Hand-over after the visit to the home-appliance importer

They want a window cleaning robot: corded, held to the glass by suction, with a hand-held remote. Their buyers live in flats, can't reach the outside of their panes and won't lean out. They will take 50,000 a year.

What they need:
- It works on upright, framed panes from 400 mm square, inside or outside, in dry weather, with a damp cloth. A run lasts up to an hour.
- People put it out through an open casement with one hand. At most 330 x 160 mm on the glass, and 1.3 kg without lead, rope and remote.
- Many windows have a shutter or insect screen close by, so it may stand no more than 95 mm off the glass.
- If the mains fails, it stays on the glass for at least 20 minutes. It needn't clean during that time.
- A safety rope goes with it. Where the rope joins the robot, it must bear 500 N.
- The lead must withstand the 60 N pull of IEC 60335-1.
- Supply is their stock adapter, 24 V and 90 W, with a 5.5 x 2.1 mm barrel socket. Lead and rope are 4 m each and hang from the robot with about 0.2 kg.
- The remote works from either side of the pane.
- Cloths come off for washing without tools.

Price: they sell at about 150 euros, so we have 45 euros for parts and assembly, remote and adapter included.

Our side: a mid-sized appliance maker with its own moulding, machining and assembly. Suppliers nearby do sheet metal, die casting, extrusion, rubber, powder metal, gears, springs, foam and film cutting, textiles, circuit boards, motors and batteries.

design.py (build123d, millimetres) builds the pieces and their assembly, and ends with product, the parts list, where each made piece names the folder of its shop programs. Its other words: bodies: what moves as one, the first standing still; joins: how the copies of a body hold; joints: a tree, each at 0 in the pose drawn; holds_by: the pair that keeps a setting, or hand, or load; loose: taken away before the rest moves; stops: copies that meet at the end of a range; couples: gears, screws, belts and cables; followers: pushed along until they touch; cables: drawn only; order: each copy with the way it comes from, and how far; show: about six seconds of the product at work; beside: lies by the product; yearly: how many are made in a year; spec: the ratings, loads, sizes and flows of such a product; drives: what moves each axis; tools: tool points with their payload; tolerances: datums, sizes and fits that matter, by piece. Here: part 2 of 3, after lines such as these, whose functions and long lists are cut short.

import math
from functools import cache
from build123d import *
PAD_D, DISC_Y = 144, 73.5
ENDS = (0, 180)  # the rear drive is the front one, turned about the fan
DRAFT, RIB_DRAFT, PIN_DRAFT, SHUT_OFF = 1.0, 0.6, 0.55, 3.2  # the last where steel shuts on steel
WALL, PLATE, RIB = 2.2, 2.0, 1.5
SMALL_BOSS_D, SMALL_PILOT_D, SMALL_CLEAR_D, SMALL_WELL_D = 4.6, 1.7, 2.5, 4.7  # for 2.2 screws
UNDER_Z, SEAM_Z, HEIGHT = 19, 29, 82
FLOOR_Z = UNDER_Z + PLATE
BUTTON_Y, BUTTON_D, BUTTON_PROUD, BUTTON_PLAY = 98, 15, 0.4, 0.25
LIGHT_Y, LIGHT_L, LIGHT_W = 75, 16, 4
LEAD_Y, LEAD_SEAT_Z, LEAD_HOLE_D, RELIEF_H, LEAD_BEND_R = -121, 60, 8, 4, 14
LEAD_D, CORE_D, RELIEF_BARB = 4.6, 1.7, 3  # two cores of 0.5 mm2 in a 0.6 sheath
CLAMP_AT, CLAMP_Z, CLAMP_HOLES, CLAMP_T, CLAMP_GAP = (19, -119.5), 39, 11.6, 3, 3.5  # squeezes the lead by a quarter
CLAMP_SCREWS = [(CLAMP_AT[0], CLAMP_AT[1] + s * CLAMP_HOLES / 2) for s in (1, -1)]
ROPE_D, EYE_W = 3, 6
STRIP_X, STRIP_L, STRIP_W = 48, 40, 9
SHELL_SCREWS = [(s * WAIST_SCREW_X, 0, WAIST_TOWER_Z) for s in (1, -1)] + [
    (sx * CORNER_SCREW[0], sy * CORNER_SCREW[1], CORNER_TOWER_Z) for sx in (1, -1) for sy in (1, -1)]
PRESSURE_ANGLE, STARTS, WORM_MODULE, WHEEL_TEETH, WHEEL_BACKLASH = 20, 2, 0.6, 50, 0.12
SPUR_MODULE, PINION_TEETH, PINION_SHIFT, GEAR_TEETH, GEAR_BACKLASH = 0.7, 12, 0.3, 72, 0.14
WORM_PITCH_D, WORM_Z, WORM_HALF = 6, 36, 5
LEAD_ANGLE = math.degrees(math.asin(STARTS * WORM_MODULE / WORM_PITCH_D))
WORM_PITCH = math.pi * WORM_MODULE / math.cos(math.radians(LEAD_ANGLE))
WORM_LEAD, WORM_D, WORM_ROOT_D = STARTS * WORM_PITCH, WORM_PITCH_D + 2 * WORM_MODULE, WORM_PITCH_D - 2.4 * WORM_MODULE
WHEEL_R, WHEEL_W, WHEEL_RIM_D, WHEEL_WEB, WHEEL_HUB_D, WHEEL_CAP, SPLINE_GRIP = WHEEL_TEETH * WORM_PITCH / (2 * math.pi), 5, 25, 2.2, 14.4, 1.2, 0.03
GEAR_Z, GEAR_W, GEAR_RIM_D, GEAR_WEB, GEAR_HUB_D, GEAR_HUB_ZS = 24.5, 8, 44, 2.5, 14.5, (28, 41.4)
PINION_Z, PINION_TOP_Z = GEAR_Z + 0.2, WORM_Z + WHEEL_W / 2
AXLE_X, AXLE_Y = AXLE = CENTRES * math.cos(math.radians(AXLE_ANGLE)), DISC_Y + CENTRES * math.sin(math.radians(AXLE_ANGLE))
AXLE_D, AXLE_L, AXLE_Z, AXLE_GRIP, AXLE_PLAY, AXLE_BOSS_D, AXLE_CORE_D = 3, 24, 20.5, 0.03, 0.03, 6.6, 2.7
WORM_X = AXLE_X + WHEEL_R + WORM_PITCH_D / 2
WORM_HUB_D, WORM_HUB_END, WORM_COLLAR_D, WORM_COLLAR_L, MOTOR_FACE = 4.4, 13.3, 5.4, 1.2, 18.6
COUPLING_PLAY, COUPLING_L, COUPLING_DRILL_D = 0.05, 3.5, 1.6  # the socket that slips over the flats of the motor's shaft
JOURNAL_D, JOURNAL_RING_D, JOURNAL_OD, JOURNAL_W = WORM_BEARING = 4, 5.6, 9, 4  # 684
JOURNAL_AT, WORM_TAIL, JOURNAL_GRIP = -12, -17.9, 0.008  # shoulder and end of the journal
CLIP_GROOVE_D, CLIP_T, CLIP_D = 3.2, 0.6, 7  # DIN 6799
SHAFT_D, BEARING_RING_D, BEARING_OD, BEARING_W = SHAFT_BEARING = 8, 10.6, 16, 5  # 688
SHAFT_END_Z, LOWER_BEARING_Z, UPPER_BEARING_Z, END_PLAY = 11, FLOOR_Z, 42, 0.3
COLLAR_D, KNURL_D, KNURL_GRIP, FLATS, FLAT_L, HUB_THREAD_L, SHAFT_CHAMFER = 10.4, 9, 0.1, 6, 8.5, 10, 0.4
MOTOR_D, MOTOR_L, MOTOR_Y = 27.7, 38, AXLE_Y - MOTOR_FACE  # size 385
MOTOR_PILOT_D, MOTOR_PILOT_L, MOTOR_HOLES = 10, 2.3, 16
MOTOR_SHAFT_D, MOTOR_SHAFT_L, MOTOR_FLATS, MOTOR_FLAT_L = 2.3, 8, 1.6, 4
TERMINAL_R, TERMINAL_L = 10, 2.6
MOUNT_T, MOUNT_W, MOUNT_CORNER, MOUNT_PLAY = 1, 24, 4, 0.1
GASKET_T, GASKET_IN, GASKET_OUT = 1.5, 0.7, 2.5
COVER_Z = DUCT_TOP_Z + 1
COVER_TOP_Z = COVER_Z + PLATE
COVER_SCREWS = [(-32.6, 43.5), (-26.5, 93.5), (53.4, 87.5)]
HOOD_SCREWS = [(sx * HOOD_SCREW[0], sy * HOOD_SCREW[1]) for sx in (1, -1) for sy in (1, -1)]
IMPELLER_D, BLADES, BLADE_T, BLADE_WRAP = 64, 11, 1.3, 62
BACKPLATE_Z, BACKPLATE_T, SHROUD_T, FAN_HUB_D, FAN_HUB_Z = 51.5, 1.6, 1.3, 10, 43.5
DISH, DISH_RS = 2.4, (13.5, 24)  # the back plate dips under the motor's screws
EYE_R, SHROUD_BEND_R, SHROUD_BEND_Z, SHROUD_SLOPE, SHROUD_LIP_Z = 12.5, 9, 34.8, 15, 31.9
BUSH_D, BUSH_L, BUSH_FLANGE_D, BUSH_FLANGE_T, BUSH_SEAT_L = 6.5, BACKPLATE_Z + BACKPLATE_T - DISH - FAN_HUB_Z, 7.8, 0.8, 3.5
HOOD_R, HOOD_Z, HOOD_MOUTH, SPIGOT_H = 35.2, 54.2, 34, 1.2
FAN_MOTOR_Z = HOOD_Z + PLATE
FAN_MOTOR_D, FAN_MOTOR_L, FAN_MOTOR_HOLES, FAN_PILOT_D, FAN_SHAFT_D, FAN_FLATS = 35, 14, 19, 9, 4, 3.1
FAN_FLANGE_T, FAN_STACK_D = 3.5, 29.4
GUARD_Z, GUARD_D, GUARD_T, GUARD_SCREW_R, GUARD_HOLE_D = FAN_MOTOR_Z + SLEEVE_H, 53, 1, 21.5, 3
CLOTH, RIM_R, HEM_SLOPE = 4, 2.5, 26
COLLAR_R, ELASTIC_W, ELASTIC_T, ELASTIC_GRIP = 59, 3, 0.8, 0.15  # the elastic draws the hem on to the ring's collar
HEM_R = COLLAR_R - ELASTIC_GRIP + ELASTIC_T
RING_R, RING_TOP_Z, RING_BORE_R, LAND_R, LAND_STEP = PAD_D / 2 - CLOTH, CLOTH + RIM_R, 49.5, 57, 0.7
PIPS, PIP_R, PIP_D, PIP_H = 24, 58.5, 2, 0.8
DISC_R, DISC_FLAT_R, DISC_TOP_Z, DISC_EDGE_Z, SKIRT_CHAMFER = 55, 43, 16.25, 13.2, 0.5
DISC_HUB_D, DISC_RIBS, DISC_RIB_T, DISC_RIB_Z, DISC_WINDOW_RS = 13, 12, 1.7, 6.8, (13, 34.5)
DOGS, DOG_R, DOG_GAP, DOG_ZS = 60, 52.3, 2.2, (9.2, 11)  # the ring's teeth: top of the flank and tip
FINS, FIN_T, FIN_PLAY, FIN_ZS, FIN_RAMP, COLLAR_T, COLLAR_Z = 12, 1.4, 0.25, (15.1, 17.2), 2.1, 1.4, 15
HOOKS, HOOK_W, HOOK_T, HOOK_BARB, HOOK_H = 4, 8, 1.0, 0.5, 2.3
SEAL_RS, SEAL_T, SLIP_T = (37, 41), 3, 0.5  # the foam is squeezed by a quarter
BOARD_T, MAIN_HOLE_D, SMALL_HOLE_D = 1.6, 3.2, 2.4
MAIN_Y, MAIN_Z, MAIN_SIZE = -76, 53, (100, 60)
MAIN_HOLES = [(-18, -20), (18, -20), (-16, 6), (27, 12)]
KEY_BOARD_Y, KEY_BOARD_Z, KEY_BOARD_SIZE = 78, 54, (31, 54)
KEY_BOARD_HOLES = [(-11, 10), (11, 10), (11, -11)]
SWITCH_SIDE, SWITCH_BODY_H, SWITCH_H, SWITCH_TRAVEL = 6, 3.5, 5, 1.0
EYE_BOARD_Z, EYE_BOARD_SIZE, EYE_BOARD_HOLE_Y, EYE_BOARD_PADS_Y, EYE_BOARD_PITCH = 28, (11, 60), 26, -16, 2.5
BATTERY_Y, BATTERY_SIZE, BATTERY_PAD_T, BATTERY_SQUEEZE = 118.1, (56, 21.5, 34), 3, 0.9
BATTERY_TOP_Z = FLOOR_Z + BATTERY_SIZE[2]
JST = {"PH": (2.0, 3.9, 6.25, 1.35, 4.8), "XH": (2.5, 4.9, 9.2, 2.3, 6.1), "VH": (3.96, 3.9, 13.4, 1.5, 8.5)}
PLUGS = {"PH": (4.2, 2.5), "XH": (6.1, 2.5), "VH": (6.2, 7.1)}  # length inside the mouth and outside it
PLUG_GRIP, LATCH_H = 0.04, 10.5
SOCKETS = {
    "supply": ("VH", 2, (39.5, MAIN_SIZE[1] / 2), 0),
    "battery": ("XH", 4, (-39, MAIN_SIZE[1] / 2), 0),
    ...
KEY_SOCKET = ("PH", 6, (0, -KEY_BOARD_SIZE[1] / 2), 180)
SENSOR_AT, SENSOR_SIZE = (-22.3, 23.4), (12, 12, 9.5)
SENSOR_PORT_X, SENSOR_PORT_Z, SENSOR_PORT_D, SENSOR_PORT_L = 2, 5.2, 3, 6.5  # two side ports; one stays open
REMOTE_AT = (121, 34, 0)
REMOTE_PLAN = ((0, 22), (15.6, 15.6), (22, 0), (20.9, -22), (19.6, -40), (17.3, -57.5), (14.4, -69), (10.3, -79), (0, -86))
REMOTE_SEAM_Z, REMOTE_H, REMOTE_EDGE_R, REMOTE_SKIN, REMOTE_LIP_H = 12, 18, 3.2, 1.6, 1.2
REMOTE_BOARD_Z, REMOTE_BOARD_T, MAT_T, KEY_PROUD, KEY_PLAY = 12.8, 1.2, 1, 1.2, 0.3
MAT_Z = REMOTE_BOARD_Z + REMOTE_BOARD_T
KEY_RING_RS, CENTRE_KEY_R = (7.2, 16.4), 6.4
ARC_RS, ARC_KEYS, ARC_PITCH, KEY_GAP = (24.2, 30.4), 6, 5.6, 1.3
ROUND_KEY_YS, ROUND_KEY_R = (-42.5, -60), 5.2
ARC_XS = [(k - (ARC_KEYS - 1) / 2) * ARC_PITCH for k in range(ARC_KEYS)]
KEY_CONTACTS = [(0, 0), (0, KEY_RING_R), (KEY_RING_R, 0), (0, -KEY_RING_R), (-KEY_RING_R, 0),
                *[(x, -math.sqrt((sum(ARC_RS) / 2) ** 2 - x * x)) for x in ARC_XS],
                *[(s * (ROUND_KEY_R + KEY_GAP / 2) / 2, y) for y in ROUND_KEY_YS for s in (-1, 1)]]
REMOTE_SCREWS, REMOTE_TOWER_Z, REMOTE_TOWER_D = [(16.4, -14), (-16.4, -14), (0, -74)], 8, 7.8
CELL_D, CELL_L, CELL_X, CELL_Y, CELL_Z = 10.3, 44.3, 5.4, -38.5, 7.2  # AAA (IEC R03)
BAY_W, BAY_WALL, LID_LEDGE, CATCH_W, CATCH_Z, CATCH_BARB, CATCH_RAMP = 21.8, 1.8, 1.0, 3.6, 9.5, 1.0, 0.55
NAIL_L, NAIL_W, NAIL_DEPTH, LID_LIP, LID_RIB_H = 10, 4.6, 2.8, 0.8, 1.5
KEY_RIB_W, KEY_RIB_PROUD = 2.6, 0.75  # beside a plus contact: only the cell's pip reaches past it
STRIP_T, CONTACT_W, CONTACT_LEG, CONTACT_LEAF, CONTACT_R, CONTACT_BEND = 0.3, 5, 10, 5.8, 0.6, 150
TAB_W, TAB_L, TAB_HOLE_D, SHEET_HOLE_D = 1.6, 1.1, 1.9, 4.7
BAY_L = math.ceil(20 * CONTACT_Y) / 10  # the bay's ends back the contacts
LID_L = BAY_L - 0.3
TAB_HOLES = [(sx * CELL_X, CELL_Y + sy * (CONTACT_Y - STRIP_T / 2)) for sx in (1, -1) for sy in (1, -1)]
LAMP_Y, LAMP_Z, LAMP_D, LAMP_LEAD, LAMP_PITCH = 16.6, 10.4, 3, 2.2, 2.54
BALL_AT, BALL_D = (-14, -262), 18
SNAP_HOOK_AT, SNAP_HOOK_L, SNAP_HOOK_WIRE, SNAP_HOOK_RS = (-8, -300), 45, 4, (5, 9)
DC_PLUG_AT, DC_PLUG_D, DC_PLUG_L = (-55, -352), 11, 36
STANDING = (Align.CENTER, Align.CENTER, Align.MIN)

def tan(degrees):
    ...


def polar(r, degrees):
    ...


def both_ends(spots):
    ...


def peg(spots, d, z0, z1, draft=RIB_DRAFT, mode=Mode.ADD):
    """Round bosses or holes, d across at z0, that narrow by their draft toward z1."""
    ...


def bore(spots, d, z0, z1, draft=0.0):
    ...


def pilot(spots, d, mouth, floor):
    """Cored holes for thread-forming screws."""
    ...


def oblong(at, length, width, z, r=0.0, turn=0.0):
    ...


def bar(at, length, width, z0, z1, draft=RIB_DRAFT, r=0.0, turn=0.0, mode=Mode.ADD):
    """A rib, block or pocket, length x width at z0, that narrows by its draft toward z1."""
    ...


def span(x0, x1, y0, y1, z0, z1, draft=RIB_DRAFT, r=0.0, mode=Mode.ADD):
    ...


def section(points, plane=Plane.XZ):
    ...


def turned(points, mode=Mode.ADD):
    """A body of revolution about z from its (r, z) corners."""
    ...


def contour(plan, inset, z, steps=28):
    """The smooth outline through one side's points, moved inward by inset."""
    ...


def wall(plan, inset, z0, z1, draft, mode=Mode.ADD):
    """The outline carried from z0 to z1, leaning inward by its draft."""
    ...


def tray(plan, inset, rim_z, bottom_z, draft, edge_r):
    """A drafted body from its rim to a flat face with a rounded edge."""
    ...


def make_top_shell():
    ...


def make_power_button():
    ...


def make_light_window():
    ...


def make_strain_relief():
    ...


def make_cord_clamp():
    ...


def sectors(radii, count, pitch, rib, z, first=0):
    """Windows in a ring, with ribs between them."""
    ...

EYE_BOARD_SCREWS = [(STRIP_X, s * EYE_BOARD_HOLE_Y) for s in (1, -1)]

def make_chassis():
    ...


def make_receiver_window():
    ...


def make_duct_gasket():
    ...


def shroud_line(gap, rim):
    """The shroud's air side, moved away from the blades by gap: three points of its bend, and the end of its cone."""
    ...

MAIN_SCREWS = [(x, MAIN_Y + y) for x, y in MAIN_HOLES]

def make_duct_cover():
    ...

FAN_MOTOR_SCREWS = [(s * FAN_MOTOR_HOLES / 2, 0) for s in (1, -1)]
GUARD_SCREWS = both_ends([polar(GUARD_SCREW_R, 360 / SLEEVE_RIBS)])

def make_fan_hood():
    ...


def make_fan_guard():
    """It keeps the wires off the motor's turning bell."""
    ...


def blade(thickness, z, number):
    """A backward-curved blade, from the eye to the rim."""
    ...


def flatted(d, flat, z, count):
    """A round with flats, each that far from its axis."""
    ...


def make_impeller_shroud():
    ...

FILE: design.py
@cache
def make_impeller_wheel():
    line, top, low, (flat, brim) = shroud_line(0, IMPELLER_D / 2), BACKPLATE_Z + BACKPLATE_T, SHROUD_BEND_Z + 1, DISH_RS
    with BuildPart() as wheel:
        turned([(0, BACKPLATE_Z - DISH), (flat, BACKPLATE_Z - DISH), (brim, BACKPLATE_Z), (IMPELLER_D / 2, BACKPLATE_Z), (IMPELLER_D / 2, top), (0, top)])
        for k in range(BLADES):
            loft([blade(BLADE_T + 0.2, top - 0.5, k), blade(BLADE_T + 0.2 - 2 * (top - low) * tan(RIB_DRAFT), low, k)], ruled=True)
        with BuildSketch(Plane.XZ):  # the blades end on the shroud
            with BuildLine():
                ThreePointArc(*line[:3])
                Polyline(*line[2:], (line[-1][0], low - 2), (line[0][0], low - 2), line[0])
            make_face()
        revolve(axis=Axis.Z, mode=Mode.SUBTRACT)
        turned([(0, top - DISH), (flat, top - DISH), (brim, top), (0, top)], Mode.SUBTRACT)
        peg([(0, 0)], FAN_HUB_D, BACKPLATE_Z - DISH, FAN_HUB_Z + BUSH_FLANGE_T, DRAFT)
        bore([(0, 0)], BUSH_D, FAN_HUB_Z, top)
    return wheel.part


BUSH_BORE_D, BUSH_SLOT = FAN_SHAFT_D + 0.01, (FAN_FLATS + 0.1, FAN_SHAFT_D + 0.1)


@cache
def make_impeller_bush():
    """Knurled, and moulded into the impeller. It takes the nut's force; its reamed end centres on the shaft and its slot is driven by the flats."""
    r, flange, seat = BUSH_D / 2, BUSH_FLANGE_D / 2, BUSH_BORE_D / 2
    with BuildPart() as bush:
        turned([(0, 0), (flange, 0), (flange, BUSH_FLANGE_T), (r, BUSH_FLANGE_T), (r, BUSH_L), (seat + 0.15, BUSH_L), (seat, BUSH_L - 0.15),
                (seat, BUSH_L - BUSH_SEAT_L), (0, BUSH_L - BUSH_SEAT_L)])
        bar((0, 0), *BUSH_SLOT, 0, BUSH_L - BUSH_SEAT_L, 0, mode=Mode.SUBTRACT)
    return bush.part


@cache
def make_fan_stator():
    """Flange, bearing tube and wound stack of the outer-rotor motor."""
    with BuildPart() as stator:
        turned([(2.6, -1.5), (FAN_PILOT_D / 2, -1.5), (FAN_PILOT_D / 2, 0), (FAN_MOTOR_D / 2, 0), (FAN_MOTOR_D / 2, FAN_FLANGE_T), (5, FAN_FLANGE_T), (5, 5),
                (FAN_STACK_D / 2, 5), (FAN_STACK_D / 2, FAN_MOTOR_L - 3), (2.05, FAN_MOTOR_L - 3), (2.05, 1), (2.6, 1)])
        with Locations((0, -FAN_MOTOR_D / 2, 2)):
            Box(7, 2, 3)
        bore(FAN_MOTOR_SCREWS, 3, 0, FAN_FLANGE_T)
    return stator.part


@cache
def make_fan_rotor():
    """Magnet bell and shaft, with a shoulder, two flats and an M3 end for the impeller."""
    shoulder, hub = BACKPLATE_Z + BACKPLATE_T - DISH - FAN_MOTOR_Z, FAN_HUB_Z - FAN_MOTOR_Z
    lid, magnets = FAN_MOTOR_L - 1.5, FAN_STACK_D / 2 + 0.4
    with BuildPart() as rotor:
        turned([(0, shoulder), (2.5, shoulder), (2.5, 0.9), (2, 0.9), (2, FAN_MOTOR_L - 2.9), (3.5, FAN_MOTOR_L - 2.9), (3.5, lid), (magnets, lid),
                (magnets, FAN_FLANGE_T + 0.7), (FAN_MOTOR_D / 2, FAN_FLANGE_T + 0.7), (FAN_MOTOR_D / 2, lid), (FAN_MOTOR_D / 2 - 1.5, FAN_MOTOR_L), (0, FAN_MOTOR_L)])
        bore([polar(9.5, 60 * k) for k in range(6)], 6, lid, FAN_MOTOR_L)
        peg([(0, 0)], FAN_SHAFT_D, shoulder, shoulder - BUSH_SEAT_L + 0.3, 0)
        extrude(flatted(FAN_SHAFT_D, FAN_FLATS / 2, hub + 0.5, 2), shoulder - hub - 0.5)
        peg([(0, 0)], 3, hub + 0.5, hub - 5, 0)
    return rotor.part


# ======== Disc drive

COUPLING = (MOTOR_FLATS + COUPLING_PLAY, MOTOR_SHAFT_D + COUPLING_PLAY)


@cache
def make_worm():
    """Along z, from the middle of its thread: two starts, right hand. Its bearing takes the thrust, and the motor's shaft slides in its socket."""
    tip, root, hub, collar = WORM_D / 2, WORM_ROOT_D / 2, WORM_HUB_D / 2, WORM_COLLAR_D / 2
    half = lambda r: WORM_PITCH / 4 + (r - WORM_PITCH_D / 2) * tan(PRESSURE_ANGLE)
    clip, floor, drill, journal = JOURNAL_AT - JOURNAL_W, WORM_HUB_END - COUPLING_L, COUPLING_DRILL_D / 2, (JOURNAL_D + JOURNAL_GRIP) / 2
    with BuildPart() as groove:
        with BuildLine() as path:
            Helix(WORM_LEAD, WORM_LEAD, WORM_PITCH_D / 2)
        sweep(section([(root, -half(root)), (tip + 0.2, -half(tip + 0.2)), (tip + 0.2, half(tip + 0.2)), (root, half(root))]), path.line, is_frenet=True)
    with BuildPart() as worm:
        turned([(0, WORM_TAIL), (journal - 0.3, WORM_TAIL), (journal, WORM_TAIL + 0.3), (journal, clip - CLIP_T - 0.05),
                (CLIP_GROOVE_D / 2, clip - CLIP_T - 0.05), (CLIP_GROOVE_D / 2, clip), (journal, clip), (journal, JOURNAL_AT),
                (collar, JOURNAL_AT), (collar, JOURNAL_AT + WORM_COLLAR_L), (hub, JOURNAL_AT + WORM_COLLAR_L), (hub, -WORM_HALF),
                (tip - 0.5, -WORM_HALF), (tip, 0.5 - WORM_HALF), (tip, WORM_HALF), (hub, WORM_HALF), (hub, WORM_HUB_END),
                (COUPLING[1] / 2 + 0.3, WORM_HUB_END), (drill, WORM_HUB_END - 0.3 - COUPLING[1] / 2 + drill), (drill, floor - 1), (0, floor - 1 - drill / tan(59))])
        bar((0, 0), *COUPLING, floor, WORM_HUB_END, 0, mode=Mode.SUBTRACT)
        for k in range(-5, 3):  # a groove faces the wheel, at -x
            with Locations(Location((0, 0, k * WORM_PITCH), (0, 0, 180))):
                add(groove.part, mode=Mode.SUBTRACT)
    return worm.part


def gear_outline(teeth, module, z, shift=0.0, backlash=0.0, helix=0.0):
    """Involute teeth at height z, where one points along +x at z = 0."""
    pitch_r, pitch = teeth * module / 2 / math.cos(math.radians(helix)), 360 / teeth
    base = pitch_r * math.cos(math.atan(tan(PRESSURE_ANGLE) / math.cos(math.radians(helix))))
    tip, root = pitch_r + (1 + shift) * module, pitch_r - (1.25 - shift) * module
    involute = lambda r: math.tan(math.acos(base / r)) - math.acos(base / r)
    thickness = math.pi * pitch_r / teeth + 2 * shift * module * tan(PRESSURE_ANGLE) - backlash
    half = lambda r: math.degrees(thickness / 2 / pitch_r + involute(pitch_r) - involute(max(r, base)))
    foot, twist, edges = max(root, base), math.degrees(z * tan(helix) / pitch_r), []
    spot = lambda r, a, side: Vector(*polar(r, a + side * half(r)), z)
    for k in range(teeth):
        a = twist + k * pitch
        for side in (-1, 1):
            edges.append(Edge.make_three_point_arc(*[spot(r, a, side) for r in (foot, (foot + tip) / 2, tip)]))
            if foot > root:
                edges.append(Edge.make_line(spot(root, a, side), spot(foot, a, side)))
        edges += [Edge.make_line(spot(tip, a, -1), spot(tip, a, 1)), Edge.make_line(spot(root, a, 1), spot(root, a + pitch, -1))]
    return Face(Wire(edges))


def pinion_outline(z, backlash=0.0):
    return gear_outline(PINION_TEETH, SPUR_MODULE, z, PINION_SHIFT, backlash)


def finish_wheel():
    """The recesses that leave hub, web and rim, and the capped socket that takes the pinion's teeth as a spline."""
    face, web, hub, rim = WHEEL_W / 2, WHEEL_WEB / 2, WHEEL_HUB_D / 2, WHEEL_RIM_D / 2
    for s in (1, -1):
        turned([(hub, s * web), (rim, s * web), (rim + 0.1, s * face), (hub - 0.1, s * face)], Mode.SUBTRACT)
    peg([(0, 0)], WHEEL_HUB_D - 0.2, face, face + WHEEL_CAP, 3 * DRAFT)
    extrude(pinion_outline(-face, 2 * SPLINE_GRIP), WHEEL_W, dir=(0, 0, 1), mode=Mode.SUBTRACT)
    bore([(0, 0)], AXLE_D + 0.4, face, face + WHEEL_CAP)


@cache
def make_worm_wheel():
    with BuildPart() as wheel:
        loft([gear_outline(WHEEL_TEETH, WORM_MODULE, z, backlash=WHEEL_BACKLASH, helix=LEAD_ANGLE) for z in (-WHEEL_W / 2, 0, WHEEL_W / 2)])
        finish_wheel()
    return wheel.part


PINION_L, PINION_BORE_D = PINION_TOP_Z - PINION_Z, AXLE_D + AXLE_PLAY


@cache
def make_pinion():
    """Its pores hold the oil for its axle."""
    with BuildPart() as pinion:
        extrude(pinion_outline(0), PINION_L, dir=(0, 0, 1))
        bore([(0, 0)], PINION_BORE_D, 0, PINION_L)
    return pinion.part


@cache
def make_output_gear():
    """From the lower face of its teeth."""
    (web, top), hole = (z - GEAR_Z for z in GEAR_HUB_ZS), (KNURL_D - KNURL_GRIP) / 2
    with BuildPart() as gear:
        extrude(gear_outline(GEAR_TEETH, SPUR_MODULE, 0, backlash=GEAR_BACKLASH), GEAR_W, dir=(0, 0, 1))
        bore([(0, 0)], GEAR_RIM_D + 0.2, 0, web, 2 * DRAFT)
        bore([(0, 0)], GEAR_RIM_D + 0.2, GEAR_W, web + GEAR_WEB, 2 * DRAFT)
        peg([(0, 0)], GEAR_HUB_D, web + GEAR_WEB, top, DRAFT)
        turned([(0, web), (hole + 0.4, web), (hole, web + 0.4), (hole, top - 0.4), (hole + 0.4, top), (0, top)], Mode.SUBTRACT)
    return gear.part


@cache
def make_axle():
    r = AXLE_D / 2
    with BuildPart() as axle:
        turned([(0, 0), (r - 0.1, 0), (r, 0.5), (r, AXLE_L - 0.5), (r - 0.1, AXLE_L), (0, AXLE_L)])
    return axle.part


# from its lower end: collar's foot, gear's seat, upper journal, top
SHAFT_STEPS = [z - SHAFT_END_Z for z in (LOWER_BEARING_Z + BEARING_W, GEAR_HUB_ZS[0], UPPER_BEARING_Z, UPPER_BEARING_Z + BEARING_W)]
TAP_DRILL_D, TAP_DRILL_L = 3.3, HUB_THREAD_L + 2.5  # M4


@cache
def make_output_shaft():
    (collar, seat, journal, top), r = SHAFT_STEPS, SHAFT_D / 2
    with BuildPart() as shaft:
        turned([(2, 0), (r - SHAFT_CHAMFER, 0), (r, SHAFT_CHAMFER), (r, collar), (COLLAR_D / 2, collar), (COLLAR_D / 2, seat), (KNURL_D / 2, seat), (KNURL_D / 2, journal - 0.2),
                (KNURL_D / 2 - 0.2, journal), (r, journal), (r, top - SHAFT_CHAMFER), (r - SHAFT_CHAMFER, top), (0, top),
                (0, TAP_DRILL_L + 1), (TAP_DRILL_D / 2, TAP_DRILL_L), (TAP_DRILL_D / 2, HUB_THREAD_L), (2, HUB_THREAD_L)])
        with PolarLocations(FLATS / 2 + 1, 4):  # the square that drives the disc
            Box(2, SHAFT_D, FLAT_L, align=STANDING, mode=Mode.SUBTRACT)
    return shaft.part


MOUNT_OUTLINE = [(-MOUNT_W / 2, FLOOR_Z - WORM_Z), (MOUNT_W / 2, FLOOR_Z - WORM_Z), (MOUNT_W / 2, COVER_Z - WORM_Z - MOUNT_CORNER),
                 (MOUNT_W / 2 - MOUNT_CORNER, COVER_Z - WORM_Z), (MOUNT_CORNER - MOUNT_W / 2, COVER_Z - WORM_Z), (-MOUNT_W / 2, COVER_Z - WORM_Z - MOUNT_CORNER)]
MOTOR_SCREWS, MOUNT_HOLE_D, MOUNT_PILOT_D, MOUNT_CORNER_R = [(s * MOTOR_HOLES / 2, 0) for s in (1, -1)], 2.7, MOTOR_PILOT_D + 0.1, 1


@cache
def make_motor_plate():
    with BuildPart() as plate:
        with BuildSketch() as outline:
            Polygon(*MOUNT_OUTLINE, align=None)
            fillet(outline.vertices(), MOUNT_CORNER_R)
        extrude(amount=MOUNT_T)
        bore([(0, 0)], MOUNT_PILOT_D, 0, MOUNT_T)
        bore(MOTOR_SCREWS, MOUNT_HOLE_D, 0, MOUNT_T)
    return plate.part


@cache
def make_motor_can():
    """Size 385; the shaft points to -z from the face at z = 0."""
    r, journal = MOTOR_D / 2, MOTOR_SHAFT_D / 2 + 0.02
    with BuildPart() as can:
        turned([(journal, -MOTOR_PILOT_L), (MOTOR_PILOT_D / 2, -MOTOR_PILOT_L), (MOTOR_PILOT_D / 2, 0), (r - 1, 0), (r, 1), (r, MOTOR_L),
                (MOTOR_PILOT_D / 2, MOTOR_L), (MOTOR_PILOT_D / 2, MOTOR_L + 2), (journal, MOTOR_L + 2), (journal, MOTOR_L - 5), (9.8, MOTOR_L - 5), (9.8, 4), (journal, 4)])
        bore(MOTOR_SCREWS, 2.5, 0, 4)
        with Locations(*[(s * TERMINAL_R, 0, MOTOR_L) for s in (1, -1)]):
            Box(2.4, 0.5, TERMINAL_L, align=STANDING)
    return can.part


@cache
def make_motor_armature():
    r = MOTOR_SHAFT_D / 2
    with BuildPart() as armature:
        turned([(0, -MOTOR_SHAFT_L), (r - 0.2, -MOTOR_SHAFT_L), (r, 0.2 - MOTOR_SHAFT_L), (r, 4.1), (3, 4.1), (3, 7), (9.4, 7), (9.4, MOTOR_L - 11),
                (3.5, MOTOR_L - 11), (3.5, MOTOR_L - 5.1), (r, MOTOR_L - 5.1), (r, MOTOR_L + 1.5), (0, MOTOR_L + 1.5)])
        with Locations(*[(s * (MOTOR_FLATS / 2 + 1), 0, -MOTOR_SHAFT_L) for s in (1, -1)]):
            Box(2, MOTOR_SHAFT_D, MOTOR_FLAT_L, align=STANDING, mode=Mode.SUBTRACT)
    return armature.part


# ======== Disc, ring and pad

HUB_FLOOR_Z, WASHER_T = SHAFT_END_Z - 2.2, 0.8


def pointed(r0, r1, width, zs, turn):
    """A radial rib or tooth that ends in a ridge: zs are its root, the end of its flanks and the ridge."""
    leans = [2 * abs(z - zs[0]) * tan(RIB_DRAFT) for z in zs]
    loft([oblong(polar((r0 + r1) / 2, turn), r1 - r0 - lean, w, z, turn=turn) for z, lean, w in zip(zs, leans, (width, width - leans[1], 0.2))], ruled=True)


@cache
def make_drive_disc():
    skirt, under = DISC_R - PLATE, DISC_TOP_Z - PLATE
    with BuildPart() as disc:
        # the ribs keep the cloth off the windows, and their edges find the gaps between the ring's teeth at any angle
        for k in range(DISC_RIBS):
            start = DISC_WINDOW_RS[1] + 1 if k % 2 else DISC_HUB_D / 2 - 1
            pointed(start, skirt + 0.8, DISC_RIB_T, (under + 0.4, DISC_RIB_Z + 1, DISC_RIB_Z), 360 * k / DISC_RIBS)
        turned([(0, RING_TOP_Z), (skirt + 1, RING_TOP_Z), (skirt + 1, DISC_EDGE_Z - 1), (DISC_FLAT_R, under + 1), (0, under + 1)], Mode.INTERSECT)
        turned([(0, DISC_TOP_Z), (DISC_FLAT_R, DISC_TOP_Z), (DISC_R - 0.1, DISC_EDGE_Z), (DISC_R, RING_TOP_Z + SKIRT_CHAMFER), (DISC_R - SKIRT_CHAMFER, RING_TOP_Z),
                (skirt + 0.1, RING_TOP_Z), (skirt, DISC_EDGE_Z - PLATE + 0.4), (DISC_FLAT_R, under), (0, under)])
        extrude(sectors(DISC_WINDOW_RS, DISC_RIBS // 2, 720 / DISC_RIBS, 5, under), PLATE, mode=Mode.SUBTRACT)
        peg([(0, 0)], DISC_HUB_D, under, HUB_FLOOR_Z, DRAFT)
        peg([(0, 0)], DISC_HUB_D - 1, DISC_TOP_Z, SHAFT_END_Z + FLAT_L - 0.5, DRAFT)
        extrude(flatted(SHAFT_D + 0.1, FLATS / 2 + 0.05, SHAFT_END_Z, 4), FLAT_L, mode=Mode.SUBTRACT)
        chamfer(disc.faces().sort_by(Axis.Z)[-1].inner_wires()[0].edges(), 0.4)
        bore([(0, 0)], 4.4, HUB_FLOOR_Z, SHAFT_END_Z)
    return disc.part


HOOK_R, HOOK_Z = DISC_R + 0.1, DISC_EDGE_Z - 0.1
BARB_R, BARB_Z = DISC_R - HOOK_BARB, HOOK_Z + HOOK_BARB + 0.1  # a ramp of 45 degrees lets the ring be pulled off
HOOK_WINDOW_RS = (HOOK_R - 1.4, HOOK_R + 0.08)


def hook_sector(points):
    """A piece of a ring with that (r, z) section about +x, as wide as a hook, which narrows from its root."""
    with BuildPart() as sector:
        revolve(section(points).rotate(Axis.Z, -15), Axis.Z, 30)
        bar((HOOK_R, 0), HOOK_W, HOOK_W, CLOTH, HOOK_Z + HOOK_H + 1, SHUT_OFF, mode=Mode.INTERSECT)
    return sector.part


def hem_line(r):
    """Where the cloth, r from the middle of the ring's rim, leaves the rim, and where it ends at the ring's collar."""
    x, z = polar(r, 90 - HEM_SLOPE)
    shoulder, length = (RING_R - RIM_R + x, CLOTH + RIM_R + z), RING_R - RIM_R + polar(RIM_R, 90 - HEM_SLOPE)[0] - HEM_R
    return shoulder, (shoulder[0] - length, shoulder[1] + length * tan(HEM_SLOPE))


HEM_TOP_Z = hem_line(RIM_R + CLOTH)[0][1] + (hem_line(RIM_R + CLOTH)[0][0] - HEM_R - CLOTH) * tan(HEM_SLOPE)


@cache
def make_pad_ring():
    web, centre, (inner, outer) = CLOTH + LAND_STEP, RING_R - RIM_R, HOOK_WINDOW_RS
    (shoulder, _), fin_r, top = hem_line(RIM_R), DISC_R + FIN_PLAY, HOOK_Z + HOOK_H
    hook = hook_sector([(outer, RING_TOP_Z), (HOOK_R + HOOK_T + 0.15, RING_TOP_Z), (HOOK_R + HOOK_T, top), (HOOK_R + HOOK_T - 0.3, top), (HOOK_R + 0.1, top - 0.5),
                        (BARB_R, BARB_Z + 0.2), (BARB_R, BARB_Z), (HOOK_R, HOOK_Z)])
    window = hook_sector([(inner, web), (outer, web), (outer, RING_TOP_Z), (inner, RING_TOP_Z)])
    with BuildPart() as fin:  # its ramp leads the disc in, and its foot carries the cloth's hem
        extrude(section([(fin_r, RING_TOP_Z), (fin_r + 0.1, FIN_ZS[0]), (fin_r + 0.1 + FIN_RAMP, FIN_ZS[1]), (COLLAR_R - 0.3, FIN_ZS[1]),
                         (COLLAR_R - 0.2, HEM_TOP_Z - ELASTIC_W), (HEM_R + 1, HEM_TOP_Z - ELASTIC_W), shoulder, (shoulder[0], RING_TOP_Z)]), FIN_T, both=True)
        bar((COLLAR_R, 0), 2 * RING_R - 2 * DISC_R, FIN_T, RING_TOP_Z, FIN_ZS[1], mode=Mode.INTERSECT)
    with BuildPart() as dog:
        pointed(RING_BORE_R + 0.1, DOG_R, 2 * RING_BORE_R * tan(180 / DOGS) - DOG_GAP, (RING_TOP_Z, *DOG_ZS), 0)
    with BuildPart() as ring:
        # a flat land presses the cloth on the glass, and seals
        with BuildSketch(Plane.XZ):
            with BuildLine():
                ThreePointArc(shoulder, (RING_R, CLOTH + RIM_R), (centre, CLOTH))
                Polyline((centre, CLOTH), (LAND_R, CLOTH), (LAND_R - 1, web), (RING_BORE_R, web), (RING_BORE_R, RING_TOP_Z), (COLLAR_R - COLLAR_T - 0.16, RING_TOP_Z),
                         (COLLAR_R - COLLAR_T, COLLAR_Z), (COLLAR_R - 0.06, COLLAR_Z), (COLLAR_R + 0.1, RING_TOP_Z), (centre - 0.1, RING_TOP_Z), (centre, shoulder[1]), shoulder)
            make_face()
        revolve(axis=Axis.Z)
        # guide fins, snap hooks over their moulding windows, the teeth that the disc's ribs drive, and pips that grip the cloth
        with PolarLocations(0, FINS, 180 / FINS):
            add(fin.part)
        with PolarLocations(0, HOOKS):
            add(hook)
            add(window, mode=Mode.SUBTRACT)
        with PolarLocations(0, DOGS, 180 / DOGS):
            add(dog.part)
        peg([polar(PIP_R, 360 * k / PIPS) for k in range(PIPS)], PIP_D, CLOTH, CLOTH - PIP_H, 30)
    return ring.part


@cache
def make_pad():
    """A microfibre bonnet, whose hem is gathered on an elastic."""
    centre, middle, inside, (shoulder, _) = RING_R - RIM_R, CLOTH + RIM_R, hem_line(RIM_R), hem_line(RIM_R + CLOTH)
    with BuildPart() as pad:
        with BuildSketch(Plane.XZ):
            with BuildLine():
                Polyline((centre, CLOTH), (0, CLOTH), (0, 0), (centre, 0))
                ThreePointArc((centre, 0), (PAD_D / 2, middle), shoulder)
                Polyline(shoulder, (HEM_R + CLOTH, HEM_TOP_Z), (HEM_R, HEM_TOP_Z), *inside[::-1])
                ThreePointArc(inside[0], (RING_R, middle), (centre, CLOTH))
            make_face()
        revolve(axis=Axis.Z)
    return pad.part


@cache
def make_pad_elastic():
    return ring(2 * (HEM_R - ELASTIC_T), 2 * HEM_R, ELASTIC_W)


@cache
def make_rotary_seal():
    return ring(2 * SEAL_RS[0], 2 * SEAL_RS[1], SEAL_T)


@cache
def make_slip_ring():
    """The seal's rubbing face, of polyester film: 12 N x 0.3 x 39 mm drag the disc with 0.14 N m."""
    return ring(2 * SEAL_RS[0], 2 * SEAL_RS[1], SLIP_T)


# ======== Boards and electrics

def board(size, holes, hole_d):
    with BuildPart() as blank:
        extrude(oblong((0, 0), *size, 0, 2), BOARD_T)
        bore(holes, hole_d, 0, BOARD_T)
    return blank.part


@cache
def make_main_board():
    series, _, (x, y), _ = SOCKETS["supply"]
    pitch, _, front, _, _ = JST[series]
    with BuildPart() as main:
        add(board(MAIN_SIZE, MAIN_HOLES, MAIN_HOLE_D))
        bore([(x + s * pitch / 2, y - front) for s in (1, -1)], 1.7, 0, BOARD_T)  # for the posts of the supply's socket
    return main.part


@cache
def make_button_board():
    return board(KEY_BOARD_SIZE, KEY_BOARD_HOLES, SMALL_HOLE_D)


EYE_BOARD_HOLES = [(0, s * EYE_BOARD_HOLE_Y) for s in (1, -1)]


@cache
def make_receiver_board():
    return board(EYE_BOARD_SIZE, EYE_BOARD_HOLES, SMALL_HOLE_D)


@cache
def make_battery():
    with BuildPart() as pack:
        Box(*BATTERY_SIZE, align=STANDING)
        fillet(pack.edges().filter_by(Axis.X), 2)
    return pack.part


BATTERY_PAD, BATTERY_PAD_R = (BATTERY_SIZE[0] - 8, BATTERY_SIZE[1] - 5), 2


@cache
def make_battery_pad():
    with BuildPart() as pad:
        extrude(oblong((0, 0), *BATTERY_PAD, 0, BATTERY_PAD_R), BATTERY_PAD_T)
    return pad.part


def plug_body(series, pins, mode, grip=0.0):
    """The keyed nose of a JST plug; the socket's mouth is y = 0. Contacts and catches are left out"""
    (pitch, beyond, _, _, height), nose = JST[series], PLUGS[series][0]
    with Locations((0, -nose / 2, height / 2)):
        Box((pins - 1) * pitch + beyond - 1.6 + grip, nose, height - 1.6 + grip, mode=mode)
    with Locations((0, -nose / 2, height - 0.6)):
        Box(1.4, nose, 0.8, mode=mode)


@cache
def make_socket(series, pins):
    pitch, beyond, front, back, height = JST[series]
    with BuildPart() as socket:
        Box((pins - 1) * pitch + beyond, front + back, height, align=(Align.CENTER, Align.MAX, Align.MIN))
        plug_body(series, pins, Mode.SUBTRACT)
    return socket.part


@cache
def make_plug(series, pins):
    (pitch, beyond, _, _, height), (nose, out) = JST[series], PLUGS[series]
    with BuildPart() as plug:
        plug_body(series, pins, Mode.ADD, PLUG_GRIP)
        with Locations((0, out / 2, height / 2)):
            Box((pins - 1) * pitch + beyond - 0.2, out, height - 0.8)
        if series == "VH":  # its latch lever
            span(-2, 2, 0.5, 2, height - 0.4, LATCH_H, 0)
            span(-2, 2, -nose, out - 1, LATCH_H - 1.2, LATCH_H, 0)
    return plug.part


@cache
def make_pressure_sensor():
    with BuildPart() as sensor:
        Box(*SENSOR_SIZE, align=STANDING)
        with Locations(*[(s * SENSOR_PORT_X, (SENSOR_SIZE[1] + SENSOR_PORT_L) / 2, SENSOR_PORT_Z) for s in (1, -1)]):
            Cylinder(SENSOR_PORT_D / 2, SENSOR_PORT_L, rotation=(90, 0, 0))
    return sensor.part


@cache
def make_switch_body():
    with BuildPart() as body:
        Box(SWITCH_SIDE, SWITCH_SIDE, SWITCH_BODY_H, align=STANDING)
        bore([(0, 0)], 3.6, SWITCH_BODY_H - 0.5, SWITCH_BODY_H)
        bore([(0, 0)], 4.6, SWITCH_BODY_H - 1.3 - SWITCH_TRAVEL, SWITCH_BODY_H - 0.5)
    return body.part


@cache
def make_switch_plunger():
    with BuildPart() as plunger:
        peg([(0, 0)], 4.5, SWITCH_BODY_H - 1.3, SWITCH_BODY_H - 0.5, 0)
        peg([(0, 0)], 3.5, SWITCH_BODY_H - 0.5, SWITCH_H, 0)
    return plunger.part

# ======== Remote

def key_plan(grow, z, parted=False):
    """The openings for the keys or, parted, the keys themselves."""
    with BuildSketch(Plane.XY.offset(z)) as sketch:
        Circle(ARC_RS[1] + grow)
        Circle(ARC_RS[0] - grow, mode=Mode.SUBTRACT)
        with Locations((0, -ARC_RS[1])):
            Rectangle(ARC_KEYS * ARC_PITCH - KEY_GAP + 2 * grow, ARC_RS[1], mode=Mode.INTERSECT)
        with Locations(*[(0, y) for y in ROUND_KEY_YS]):
            Circle(ROUND_KEY_R + grow)
        if parted:
            with Locations(*[(x + ARC_PITCH / 2, -ARC_RS[0]) for x in ARC_XS[:-1]]):
                Rectangle(KEY_GAP, 16, mode=Mode.SUBTRACT)
            with Locations(*[(0, y) for y in ROUND_KEY_YS]):
                Rectangle(KEY_GAP, 3 * ROUND_KEY_R, mode=Mode.SUBTRACT)
        Circle(KEY_RING_RS[1] + grow)
        if parted:
            Circle(KEY_RING_RS[0], mode=Mode.SUBTRACT)
            Circle(CENTRE_KEY_R)
    return sketch.sketch


@cache
def make_remote_top():
    ceiling = REMOTE_H - REMOTE_SKIN
    with BuildPart() as top:
        add(tray(REMOTE_PLAN, 0, REMOTE_SEAM_Z, REMOTE_H, 2, REMOTE_EDGE_R))
        wall(REMOTE_PLAN, 0.9, REMOTE_SEAM_Z, REMOTE_SEAM_Z + REMOTE_LIP_H + 0.2, 2, Mode.SUBTRACT)
        wall(REMOTE_PLAN, PLATE, REMOTE_SEAM_Z, MAT_Z + MAT_T - 0.1, 2, Mode.SUBTRACT)
        wall(REMOTE_PLAN, 3.2, REMOTE_SEAM_Z, ceiling, 2, Mode.SUBTRACT)  # its ledge presses the keymat on the board
        extrude(key_plan(KEY_PLAY, ceiling), REMOTE_SKIN, mode=Mode.SUBTRACT)
        peg(REMOTE_SCREWS, SMALL_BOSS_D - 0.4, REMOTE_TOWER_Z, ceiling + 0.3, -RIB_DRAFT)
        pilot(REMOTE_SCREWS, SMALL_PILOT_D, REMOTE_TOWER_Z, ceiling - 0.5)
    return top.part


def nail_notch(mode):
    """It lets a fingernail behind the lid's lip."""
    bar((BAY_W / 2 + NAIL_W / 2 - 1, CELL_Y), NAIL_W + 2, NAIL_L, 0, NAIL_DEPTH, 3 * DRAFT, r=1, mode=mode)


@cache
def remote_base_openings():
    with BuildPart() as openings:
        bar((0, CELL_Y), BAY_W + 2 * LID_LEDGE, BAY_L, 0, REMOTE_SKIN, 0, r=0.8)
        bar((0, CELL_Y), BAY_W, BAY_L, REMOTE_SKIN, REMOTE_BOARD_Z, -RIB_DRAFT)
        nail_notch(Mode.ADD)
        peg(REMOTE_SCREWS, SMALL_WELL_D, REMOTE_TOWER_Z - REMOTE_SKIN, 0, -RIB_DRAFT)
        peg(REMOTE_SCREWS, SMALL_CLEAR_D, REMOTE_TOWER_Z - REMOTE_SKIN, REMOTE_TOWER_Z, 0)
    return openings.part


def lamp_notch(mode):
    bar((0, REMOTE_PLAN[0][1]), LAMP_D + 0.4, 8, LAMP_Z - LAMP_D / 2 - 0.2, REMOTE_SEAM_Z + REMOTE_LIP_H + 1, -3, mode=mode)


@cache
def make_remote_base():
    lip_top = REMOTE_SEAM_Z + REMOTE_LIP_H
    with BuildPart() as web:  # where the bay's corners meet the sides
        bar((0, CELL_Y - BAY_L / 2 + 1.2), 2 * BAY_W, 5.4, REMOTE_SKIN, REMOTE_BOARD_Z)
        wall(REMOTE_PLAN, 1.5, REMOTE_BOARD_Z, REMOTE_SKIN, DRAFT, Mode.INTERSECT)
    with BuildPart() as base:
        add(tray(REMOTE_PLAN, 0, REMOTE_SEAM_Z, 0, 2, REMOTE_EDGE_R))
        wall(REMOTE_PLAN, 1.05, REMOTE_SEAM_Z, lip_top, 2)
        add(tray(REMOTE_PLAN, PLATE, lip_top + 0.5, REMOTE_SKIN, DRAFT, 1.4), mode=Mode.SUBTRACT)
        bar((0, CELL_Y), BAY_W + 2 * BAY_WALL, BAY_L + 2 * BAY_WALL, REMOTE_SKIN, REMOTE_BOARD_Z, r=1.5)
        add(web.part)
        span(BAY_W / 2 + 1, BAY_W / 2 + NAIL_W + 2.4, CELL_Y - NAIL_L / 2 - REMOTE_SKIN, CELL_Y + NAIL_L / 2 + REMOTE_SKIN, REMOTE_SKIN, NAIL_DEPTH + REMOTE_SKIN, DRAFT)
        peg(REMOTE_SCREWS, REMOTE_TOWER_D, REMOTE_TOWER_Z, REMOTE_SKIN, -RIB_DRAFT)
        peg([(s * 11.5, 11.5) for s in (1, -1)], 2.2, REMOTE_BOARD_Z, REMOTE_SKIN, -RIB_DRAFT)  # under the key ring
        add(remote_base_openings(), mode=Mode.SUBTRACT)
        for s in (1, -1):  # a cell that lies the wrong way round stands on one of these ribs, clear of the plus contact
            key = CELL_L / 2 - KEY_RIB_PROUD
            bar((-s * (BAY_W / 2 - KEY_RIB_W / 2 + 0.25), CELL_Y + s * (key + BAY_L / 2 + 0.5) / 2), KEY_RIB_W + 0.5, BAY_L / 2 + 0.5 - key, REMOTE_SKIN, CELL_Z + CELL_D / 2)
        bar((0, CELL_Y), CATCH_W + 1, BAY_L + 3 * BAY_WALL, CATCH_Z, lip_top, -DRAFT, mode=Mode.SUBTRACT)
        lamp_notch(Mode.SUBTRACT)
    return base.part


def catch_wedge(y, length, z0, z1, mode=Mode.ADD):
    """A catch narrows from its root."""
    half = lambda z: CATCH_W / 2 + (CATCH_Z - z) * tan(SHUT_OFF)
    extrude(section([(-half(z0), z0), (half(z0), z0), (half(z1), z1), (-half(z1), z1)], Plane.XZ.offset(-y)), length / 2, both=True, mode=mode)


@cache
def make_battery_lid():
    """A fingernail behind its lip bows it with about 7 N, which draws both catches in."""
    barb, top, edge = CATCH_Z + CATCH_RAMP, CATCH_Z + 2.7, BAY_W / 2 + LID_LEDGE - 0.15
    hook = [(0, REMOTE_SKIN), (0.08, CATCH_Z + 0.05), (CATCH_BARB, barb), (CATCH_BARB, barb + 0.3), (-0.2, top), (-0.95, top), (-1.05, REMOTE_SKIN)]
    with BuildPart() as lid:
        for s in (1, -1):
            extrude(section([(s * (LID_L / 2 + y), z) for y, z in hook], Plane.YZ), CATCH_W, both=True)
        catch_wedge(0, 2 * BAY_L, REMOTE_SKIN, top, Mode.INTERSECT)
        bar((0, 0), 2 * edge, LID_L, 0, REMOTE_SKIN, 0, r=0.7)
        bar((0, 0), 1.2, LID_L - 10, REMOTE_SKIN, REMOTE_SKIN + LID_RIB_H, DRAFT)
        bar((edge, 0), 2 * LID_LEDGE, NAIL_L - 1, LID_LIP, REMOTE_SKIN, 0, mode=Mode.SUBTRACT)
    return lid.part


def remote_sheet(z, thickness):
    """Board and keymat share this outline, with room for the three bosses."""
    extrude(contour(REMOTE_PLAN, 2.4, z), thickness, dir=(0, 0, 1))
    for x, y in REMOTE_SCREWS:
        if x:
            bar((x + math.copysign(3, x), y), 11, 5, z, z + thickness, 0, r=2.5, mode=Mode.SUBTRACT)
        else:
            bore([(x, y)], SHEET_HOLE_D, z, z + thickness)


@cache
def make_remote_board():
    with BuildPart() as blank:
        remote_sheet(0, REMOTE_BOARD_T)
        bore(TAB_HOLES, TAB_HOLE_D, 0, REMOTE_BOARD_T)
    return blank.part


@cache
def make_keymat():
    web_z, top = MAT_T + 0.2, REMOTE_H + KEY_PROUD - MAT_Z
    with BuildPart() as mat:
        remote_sheet(0, MAT_T)
        extrude(key_plan(0.7, MAT_T), 0.8)
        extrude(key_plan(0, MAT_T + 0.8, parted=True), top - MAT_T - 0.8)
        fillet([e for e in mat.edges().group_by(Axis.Z)[-1] if e.is_closed], 0.5)
        extrude(key_plan(0.1, 0), web_z, mode=Mode.SUBTRACT)
        peg(KEY_CONTACTS, 3, web_z, 0.6, 0)  # contact pills
    return mat.part


@cache
def make_cell_contact():
    """A leg that hangs from the board at z = 0, and a leaf that leans toward +y."""
    centre, out = Vector(CONTACT_R + STRIP_T, -CONTACT_LEG), CONTACT_R + STRIP_T
    on = lambda r, angle: centre + Vector(*polar(r, 180 + angle))
    along = Vector(*polar(CONTACT_LEAF, CONTACT_BEND - 90))
    with BuildPart() as contact:
        with BuildSketch(Plane.YZ):
            with BuildLine():
                Polyline(on(CONTACT_R, 0), (STRIP_T, 0), (0, 0), on(out, 0))
                ThreePointArc(on(out, 0), on(out, 90), on(out, CONTACT_BEND))
                Polyline(on(out, CONTACT_BEND), on(out, CONTACT_BEND) + along, on(CONTACT_R, CONTACT_BEND) + along, on(CONTACT_R, CONTACT_BEND))
                ThreePointArc(on(CONTACT_R, CONTACT_BEND), on(CONTACT_R, 90), on(CONTACT_R, 0))
            make_face()
        extrude(amount=CONTACT_W / 2, both=True)
        Box(TAB_W, STRIP_T, TAB_L, align=(Align.CENTER, Align.MIN, Align.MIN))
    return contact.part


@cache
def make_cell():
    r, body = CELL_D / 2, CELL_L - 1.2
    with BuildPart() as cell:
        turned([(0, 0), (r - 0.4, 0), (r, 0.5), (r, body - 0.5), (r - 0.4, body), (1.85, body), (1.85, CELL_L), (0, CELL_L)])
    return cell.part


@cache
def make_infrared_lamp():
    """Along z from its flange, the leads bent toward -y."""
    with BuildPart() as lamp:
        peg([(0, 0)], LAMP_D, 0, 5.2, 0)
        fillet(lamp.edges().sort_by(Axis.Z)[-1], 1.4)
        peg([(0, 0)], LAMP_D + 0.8, 0, 1, 0)
        for x in (-LAMP_PITCH / 2, LAMP_PITCH / 2):
            span(x - 0.25, x + 0.25, -0.25, 0.25, -LAMP_LEAD, 0, 0)
            span(x - 0.25, x + 0.25, LAMP_Z - REMOTE_BOARD_Z, 0.25, -LAMP_LEAD - 0.25, 0.25 - LAMP_LEAD, 0)
    return lamp.part


# ======== Standard parts

def ring(inside, outside, width):
    with BuildPart() as part:
        turned([(inside / 2, 0), (outside / 2, 0), (outside / 2, width), (inside / 2, width)])
    return part.part


@cache
def make_bearing_ring(size, outer):
    """A ball bearing's inner or outer ring; the balls are left out"""
    inside, shoulder, outside, width = size
    return ring(shoulder + 0.4, outside, width) if outer else ring(inside, shoulder, width)


@cache
def make_washer():
    return ring(4.3, 9, WASHER_T)


@cache
def make_screw(d, length, head_d, head_h, pointed=True):
    """Pan head with a cross recess."""
    tip = [(0.1 * d, -length), (d / 2, 0.8 * d - length)] if pointed else [(0.38 * d, -length), (d / 2, 0.12 * d - length)]
    with BuildPart() as screw:
        turned([(0, -length), *tip, (d / 2, 0), (head_d / 2, 0), (head_d / 2, head_h), (0, head_h)])
        fillet(screw.edges().sort_by(Axis.Z)[-1], 0.45 * head_h)
        for turn in (0, 90):
            loft([oblong((0, 0), 0.52 * head_d, 0.12 * head_d, head_h, turn=turn), oblong((0, 0), 0.2 * head_d, 0.12 * head_d, 0.3 * head_h, turn=turn)], mode=Mode.SUBTRACT)
    return screw.part


@cache
def make_lock_nut():
    with BuildPart() as nut:
        with BuildSketch():
            RegularPolygon(2.75, 6, major_radius=False)
        extrude(amount=2.4)
        peg([(0, 0)], 5.2, 2.4, 4, 14)
        bore([(0, 0)], 3, 0, 4)
    return nut.part


@cache
def make_e_clip():
    with BuildPart() as clip:
        with BuildSketch():
            Circle(CLIP_D / 2)
            Circle(CLIP_GROOVE_D / 2, mode=Mode.SUBTRACT)
            Polygon((0, -1.35), (CLIP_D, -1.9), (CLIP_D, 1.9), (0, 1.35), align=None, mode=Mode.SUBTRACT)
        extrude(amount=CLIP_T)
    return clip.part


@cache
def make_snap_hook():
    """Pear-shaped, along -y from the middle of its small end."""
    (small, large), wire = SNAP_HOOK_RS, SNAP_HOOK_WIRE
    apart = SNAP_HOOK_L - small - large - wire
    slant = math.degrees(math.asin((large - small) / apart))
    (ax, ay), (bx, by) = polar(small, slant), polar(large, slant)
    with BuildPart() as hook:
        with BuildLine() as path:
            Line((ax, ay), (bx, by - apart))
            ThreePointArc((bx, by - apart), (0, -apart - large), (-bx, by - apart))
            Line((-bx, by - apart), (-ax, ay))
            ThreePointArc((-ax, ay), (0, small), (ax, ay))
        with BuildSketch(Plane(path.line @ 0, z_dir=path.line % 0)):
            Circle(wire / 2)
        sweep()
    return hook.part


@cache
def make_stopper_ball():
    with BuildPart() as ball:
        Sphere(BALL_D / 2)
        Cylinder(ROPE_D / 2, BALL_D, rotation=(90, 0, 0), mode=Mode.SUBTRACT)
    return ball.part


@cache
def make_dc_plug():
    """Along z from the lead: sleeve, grip, locking nut and the 5.5 x 2.1 barrel."""
    r, barrel = DC_PLUG_D / 2, DC_PLUG_L - 9.5
    with BuildPart() as plug:
        turned([(0, 0), (LEAD_D / 2 + 0.6, 0), (3.6, 8), (r - 1, 9), (r - 1, barrel - 7), (r, barrel - 7), (r, barrel), (2.75, barrel), (2.75, DC_PLUG_L),
                (1.05, DC_PLUG_L), (1.05, barrel), (0, barrel)])
    return plug.part


# ======== Places

def at(x=0.0, y=0.0, z=0.0, rx=0, ry=0, rz=0):
    return Location((x, y, z), (rx, ry, rz))


DRIVES = [at(rz=turn) for turn in ENDS]
DISCS = [drive * at(0, DISC_Y) for drive in DRIVES]
AXLES = [drive * at(*AXLE) for drive in DRIVES]
WORMS = [drive * at(WORM_X, AXLE_Y, WORM_Z, rx=90) for drive in DRIVES]
MOTORS = [worm * at(z=MOTOR_FACE) for worm in WORMS]
MAIN, KEY_BOARD, REMOTE = at(0, MAIN_Y, MAIN_Z), at(0, KEY_BOARD_Y, KEY_BOARD_Z), at(*REMOTE_AT)
CONNECTORS = {**{name: (series, pins, MAIN * at(*spot, BOARD_T, rz=turn)) for name, (series, pins, spot, turn) in SOCKETS.items()},
              "button board": (*KEY_SOCKET[:2], KEY_BOARD * at(*KEY_SOCKET[2], BOARD_T, rz=KEY_SOCKET[3]))}


def places_of(series, pins):
    return [place for s, n, place in CONNECTORS.values() if (s, n) == (series, pins)]


if __name__ == "__main__":
    screw, small_screw = make_screw(2.9, 9.5, 5.5, 2.4), make_screw(2.2, 6.5, 4.2, 1.8)
    bearing_zs = (LOWER_BEARING_Z, UPPER_BEARING_Z)
    assembly = Compound(children=[
        Location() * make_chassis(),  # Chassis-1
        Location() * make_top_shell(),  # Top shell-1
        *[at(x, y, z - PLATE, rx=180) * screw for x, y, z in SHELL_SCREWS],  # Shell screw
        at(0, BUTTON_Y) * make_power_button(),  # Power button-1
        at(0, LIGHT_Y) * make_light_window(),  # Light window-1
        at(STRIP_X, 0, UNDER_Z) * make_receiver_window(),  # Receiver window-1
        at(0, LEAD_Y, LEAD_SEAT_Z) * make_strain_relief(),  # Strain relief-1
        at(*CLAMP_AT, CLAMP_Z) * make_cord_clamp(),  # Cord clamp-1
        *[at(x, y, CLAMP_Z - CLAMP_T, rx=180) * screw for x, y in CLAMP_SCREWS],  # Cord clamp screw
        at(z=COVER_Z - GASKET_T) * make_duct_gasket(),  # Duct gasket-1
        Location() * make_duct_cover(),  # Duct cover-1
        *[at(x, y, COVER_TOP_Z) * screw for x, y in both_ends(COVER_SCREWS)],  # Cover screw
        Location() * make_fan_hood(),  # Fan hood-1
        *[at(x, y, COVER_TOP_Z + PLATE) * make_screw(2.9, 13, 5.5, 2.4) for x, y in HOOD_SCREWS],  # Hood screw
        at(z=FAN_MOTOR_Z) * make_fan_stator(),  # Fan motor stator-1
        at(z=FAN_MOTOR_Z) * make_fan_rotor(),  # Fan motor rotor-1
        *[at(x, y, HOOD_Z, rx=180) * make_screw(3, 5, 5.6, 2.4, False) for x, y in FAN_MOTOR_SCREWS],  # Fan motor screw
        at(z=GUARD_Z) * make_fan_guard(),  # Fan guard-1
        *[at(x, y, GUARD_Z + GUARD_T) * small_screw for x, y in GUARD_SCREWS],  # Fan guard screw
        Location() * make_impeller_wheel(),  # Impeller wheel-1
        at(z=FAN_HUB_Z) * make_impeller_bush(),  # Impeller bush-1
        Location() * make_impeller_shroud(),  # Impeller shroud-1
        at(z=FAN_HUB_Z, rx=180) * make_lock_nut(),  # Impeller nut-1
        *[motor * make_motor_can() for motor in MOTORS],  # Drive motor
        *[motor * make_motor_armature() for motor in MOTORS],  # Drive motor armature
        *[motor * at(z=-MOUNT_T) * make_motor_plate() for motor in MOTORS],  # Motor plate
        *[motor * at(x, y, -MOUNT_T, rx=180) * make_screw(2.5, 4, 5, 2.1, False) for motor in MOTORS for x, y in MOTOR_SCREWS],  # Motor screw
        *[worm * make_worm() for worm in WORMS],  # Worm
        *[worm * at(z=JOURNAL_AT - JOURNAL_W) * make_bearing_ring(WORM_BEARING, False) for worm in WORMS],  # Worm bearing inner ring
        *[worm * at(z=JOURNAL_AT - JOURNAL_W) * make_bearing_ring(WORM_BEARING, True) for worm in WORMS],  # Worm bearing outer ring
        *[worm * at(z=JOURNAL_AT - JOURNAL_W - CLIP_T - 0.02) * make_e_clip() for worm in WORMS],  # Worm clip
        *[axle * at(z=AXLE_Z) * make_axle() for axle in AXLES],  # Pinion axle
        *[axle * at(z=WORM_Z) * make_worm_wheel() for axle in AXLES],  # Worm wheel
        *[axle * at(z=PINION_Z) * make_pinion() for axle in AXLES],  # Pinion
        *[disc * at(z=GEAR_Z, rz=180 / GEAR_TEETH) * make_output_gear() for disc in DISCS],  # Output gear
        *[disc * at(z=SHAFT_END_Z) * make_output_shaft() for disc in DISCS],  # Output shaft
        *[disc * at(z=z) * make_bearing_ring(SHAFT_BEARING, False) for disc in DISCS for z in bearing_zs],  # Shaft bearing inner ring
        *[disc * at(z=z) * make_bearing_ring(SHAFT_BEARING, True) for disc in DISCS for z in bearing_zs],  # Shaft bearing outer ring
        *[disc * at(z=DISC_TOP_Z + SLIP_T) * make_rotary_seal() for disc in DISCS],  # Rotary seal
        *[disc * at(z=DISC_TOP_Z) * make_slip_ring() for disc in DISCS],  # Slip ring
        *[disc * make_drive_disc() for disc in DISCS],  # Drive disc
        *[disc * at(z=HUB_FLOOR_Z - WASHER_T) * make_washer() for disc in DISCS],  # Hub washer
        *[disc * at(z=HUB_FLOOR_Z - WASHER_T, rx=180) * make_screw(4, 10, 8, 3.1, False) for disc in DISCS],  # Hub screw
        *[disc * make_pad_ring() for disc in DISCS],  # Pad ring
        *[disc * make_pad() for disc in DISCS],  # Pad
        *[disc * at(z=HEM_TOP_Z - ELASTIC_W) * make_pad_elastic() for disc in DISCS],  # Pad elastic
        at(0, BATTERY_Y, FLOOR_Z) * make_battery(),  # Battery-1
        at(0, BATTERY_Y, BATTERY_TOP_Z) * make_battery_pad(),  # Battery pad-1
        MAIN * make_main_board(),  # Main board-1
        *[at(x, y, MAIN_Z + BOARD_T) * screw for x, y in MAIN_SCREWS],  # Main board screw
        MAIN * at(*SENSOR_AT, BOARD_T) * make_pressure_sensor(),  # Pressure sensor-1
        *[place * make_socket("VH", 2) for place in places_of("VH", 2)],  # Supply socket
        *[place * make_plug("VH", 2) for place in places_of("VH", 2)],  # Supply plug
        *[place * make_socket("XH", 4) for place in places_of("XH", 4)],  # Battery socket
        *[place * make_plug("XH", 4) for place in places_of("XH", 4)],  # Battery plug
        *[place * make_socket("XH", 3) for place in places_of("XH", 3)],  # Fan socket
        *[place * make_plug("XH", 3) for place in places_of("XH", 3)],  # Fan plug
        *[place * make_socket("XH", 2) for place in places_of("XH", 2)],  # Motor socket
        *[place * make_plug("XH", 2) for place in places_of("XH", 2)],  # Motor plug
        *[place * make_socket("PH", 6) for place in places_of("PH", 6)],  # Panel socket
        *[place * make_plug("PH", 6) for place in places_of("PH", 6)],  # Panel plug
        *[place * make_socket("PH", 3) for place in places_of("PH", 3)],  # Receiver socket
        *[place * make_plug("PH", 3) for place in places_of("PH", 3)],  # Receiver plug
        KEY_BOARD * make_button_board(),  # Button board-1
        at(0, BUTTON_Y, KEY_BOARD_Z + BOARD_T) * make_switch_body(),  # Switch-1
        at(0, BUTTON_Y, KEY_BOARD_Z + BOARD_T) * make_switch_plunger(),  # Switch plunger-1
        *[KEY_BOARD * at(x, y, rx=180) * small_screw for x, y in KEY_BOARD_HOLES],  # Button board screw
        at(STRIP_X, 0, EYE_BOARD_Z + BOARD_T, ry=180) * make_receiver_board(),  # Receiver board-1
        *[at(x, y, EYE_BOARD_Z + BOARD_T) * small_screw for x, y in EYE_BOARD_SCREWS],  # Receiver board screw
        at(*BALL_AT, BALL_D / 2) * make_stopper_ball(),  # Stopper ball-1
        at(*SNAP_HOOK_AT, SNAP_HOOK_WIRE / 2) * make_snap_hook(),  # Snap hook-1
        at(*DC_PLUG_AT, DC_PLUG_D / 2, rx=90) * make_dc_plug(),  # DC plug-1
        REMOTE * make_remote_base(),  # Remote base-1
        REMOTE * make_remote_top(),  # Remote top-1
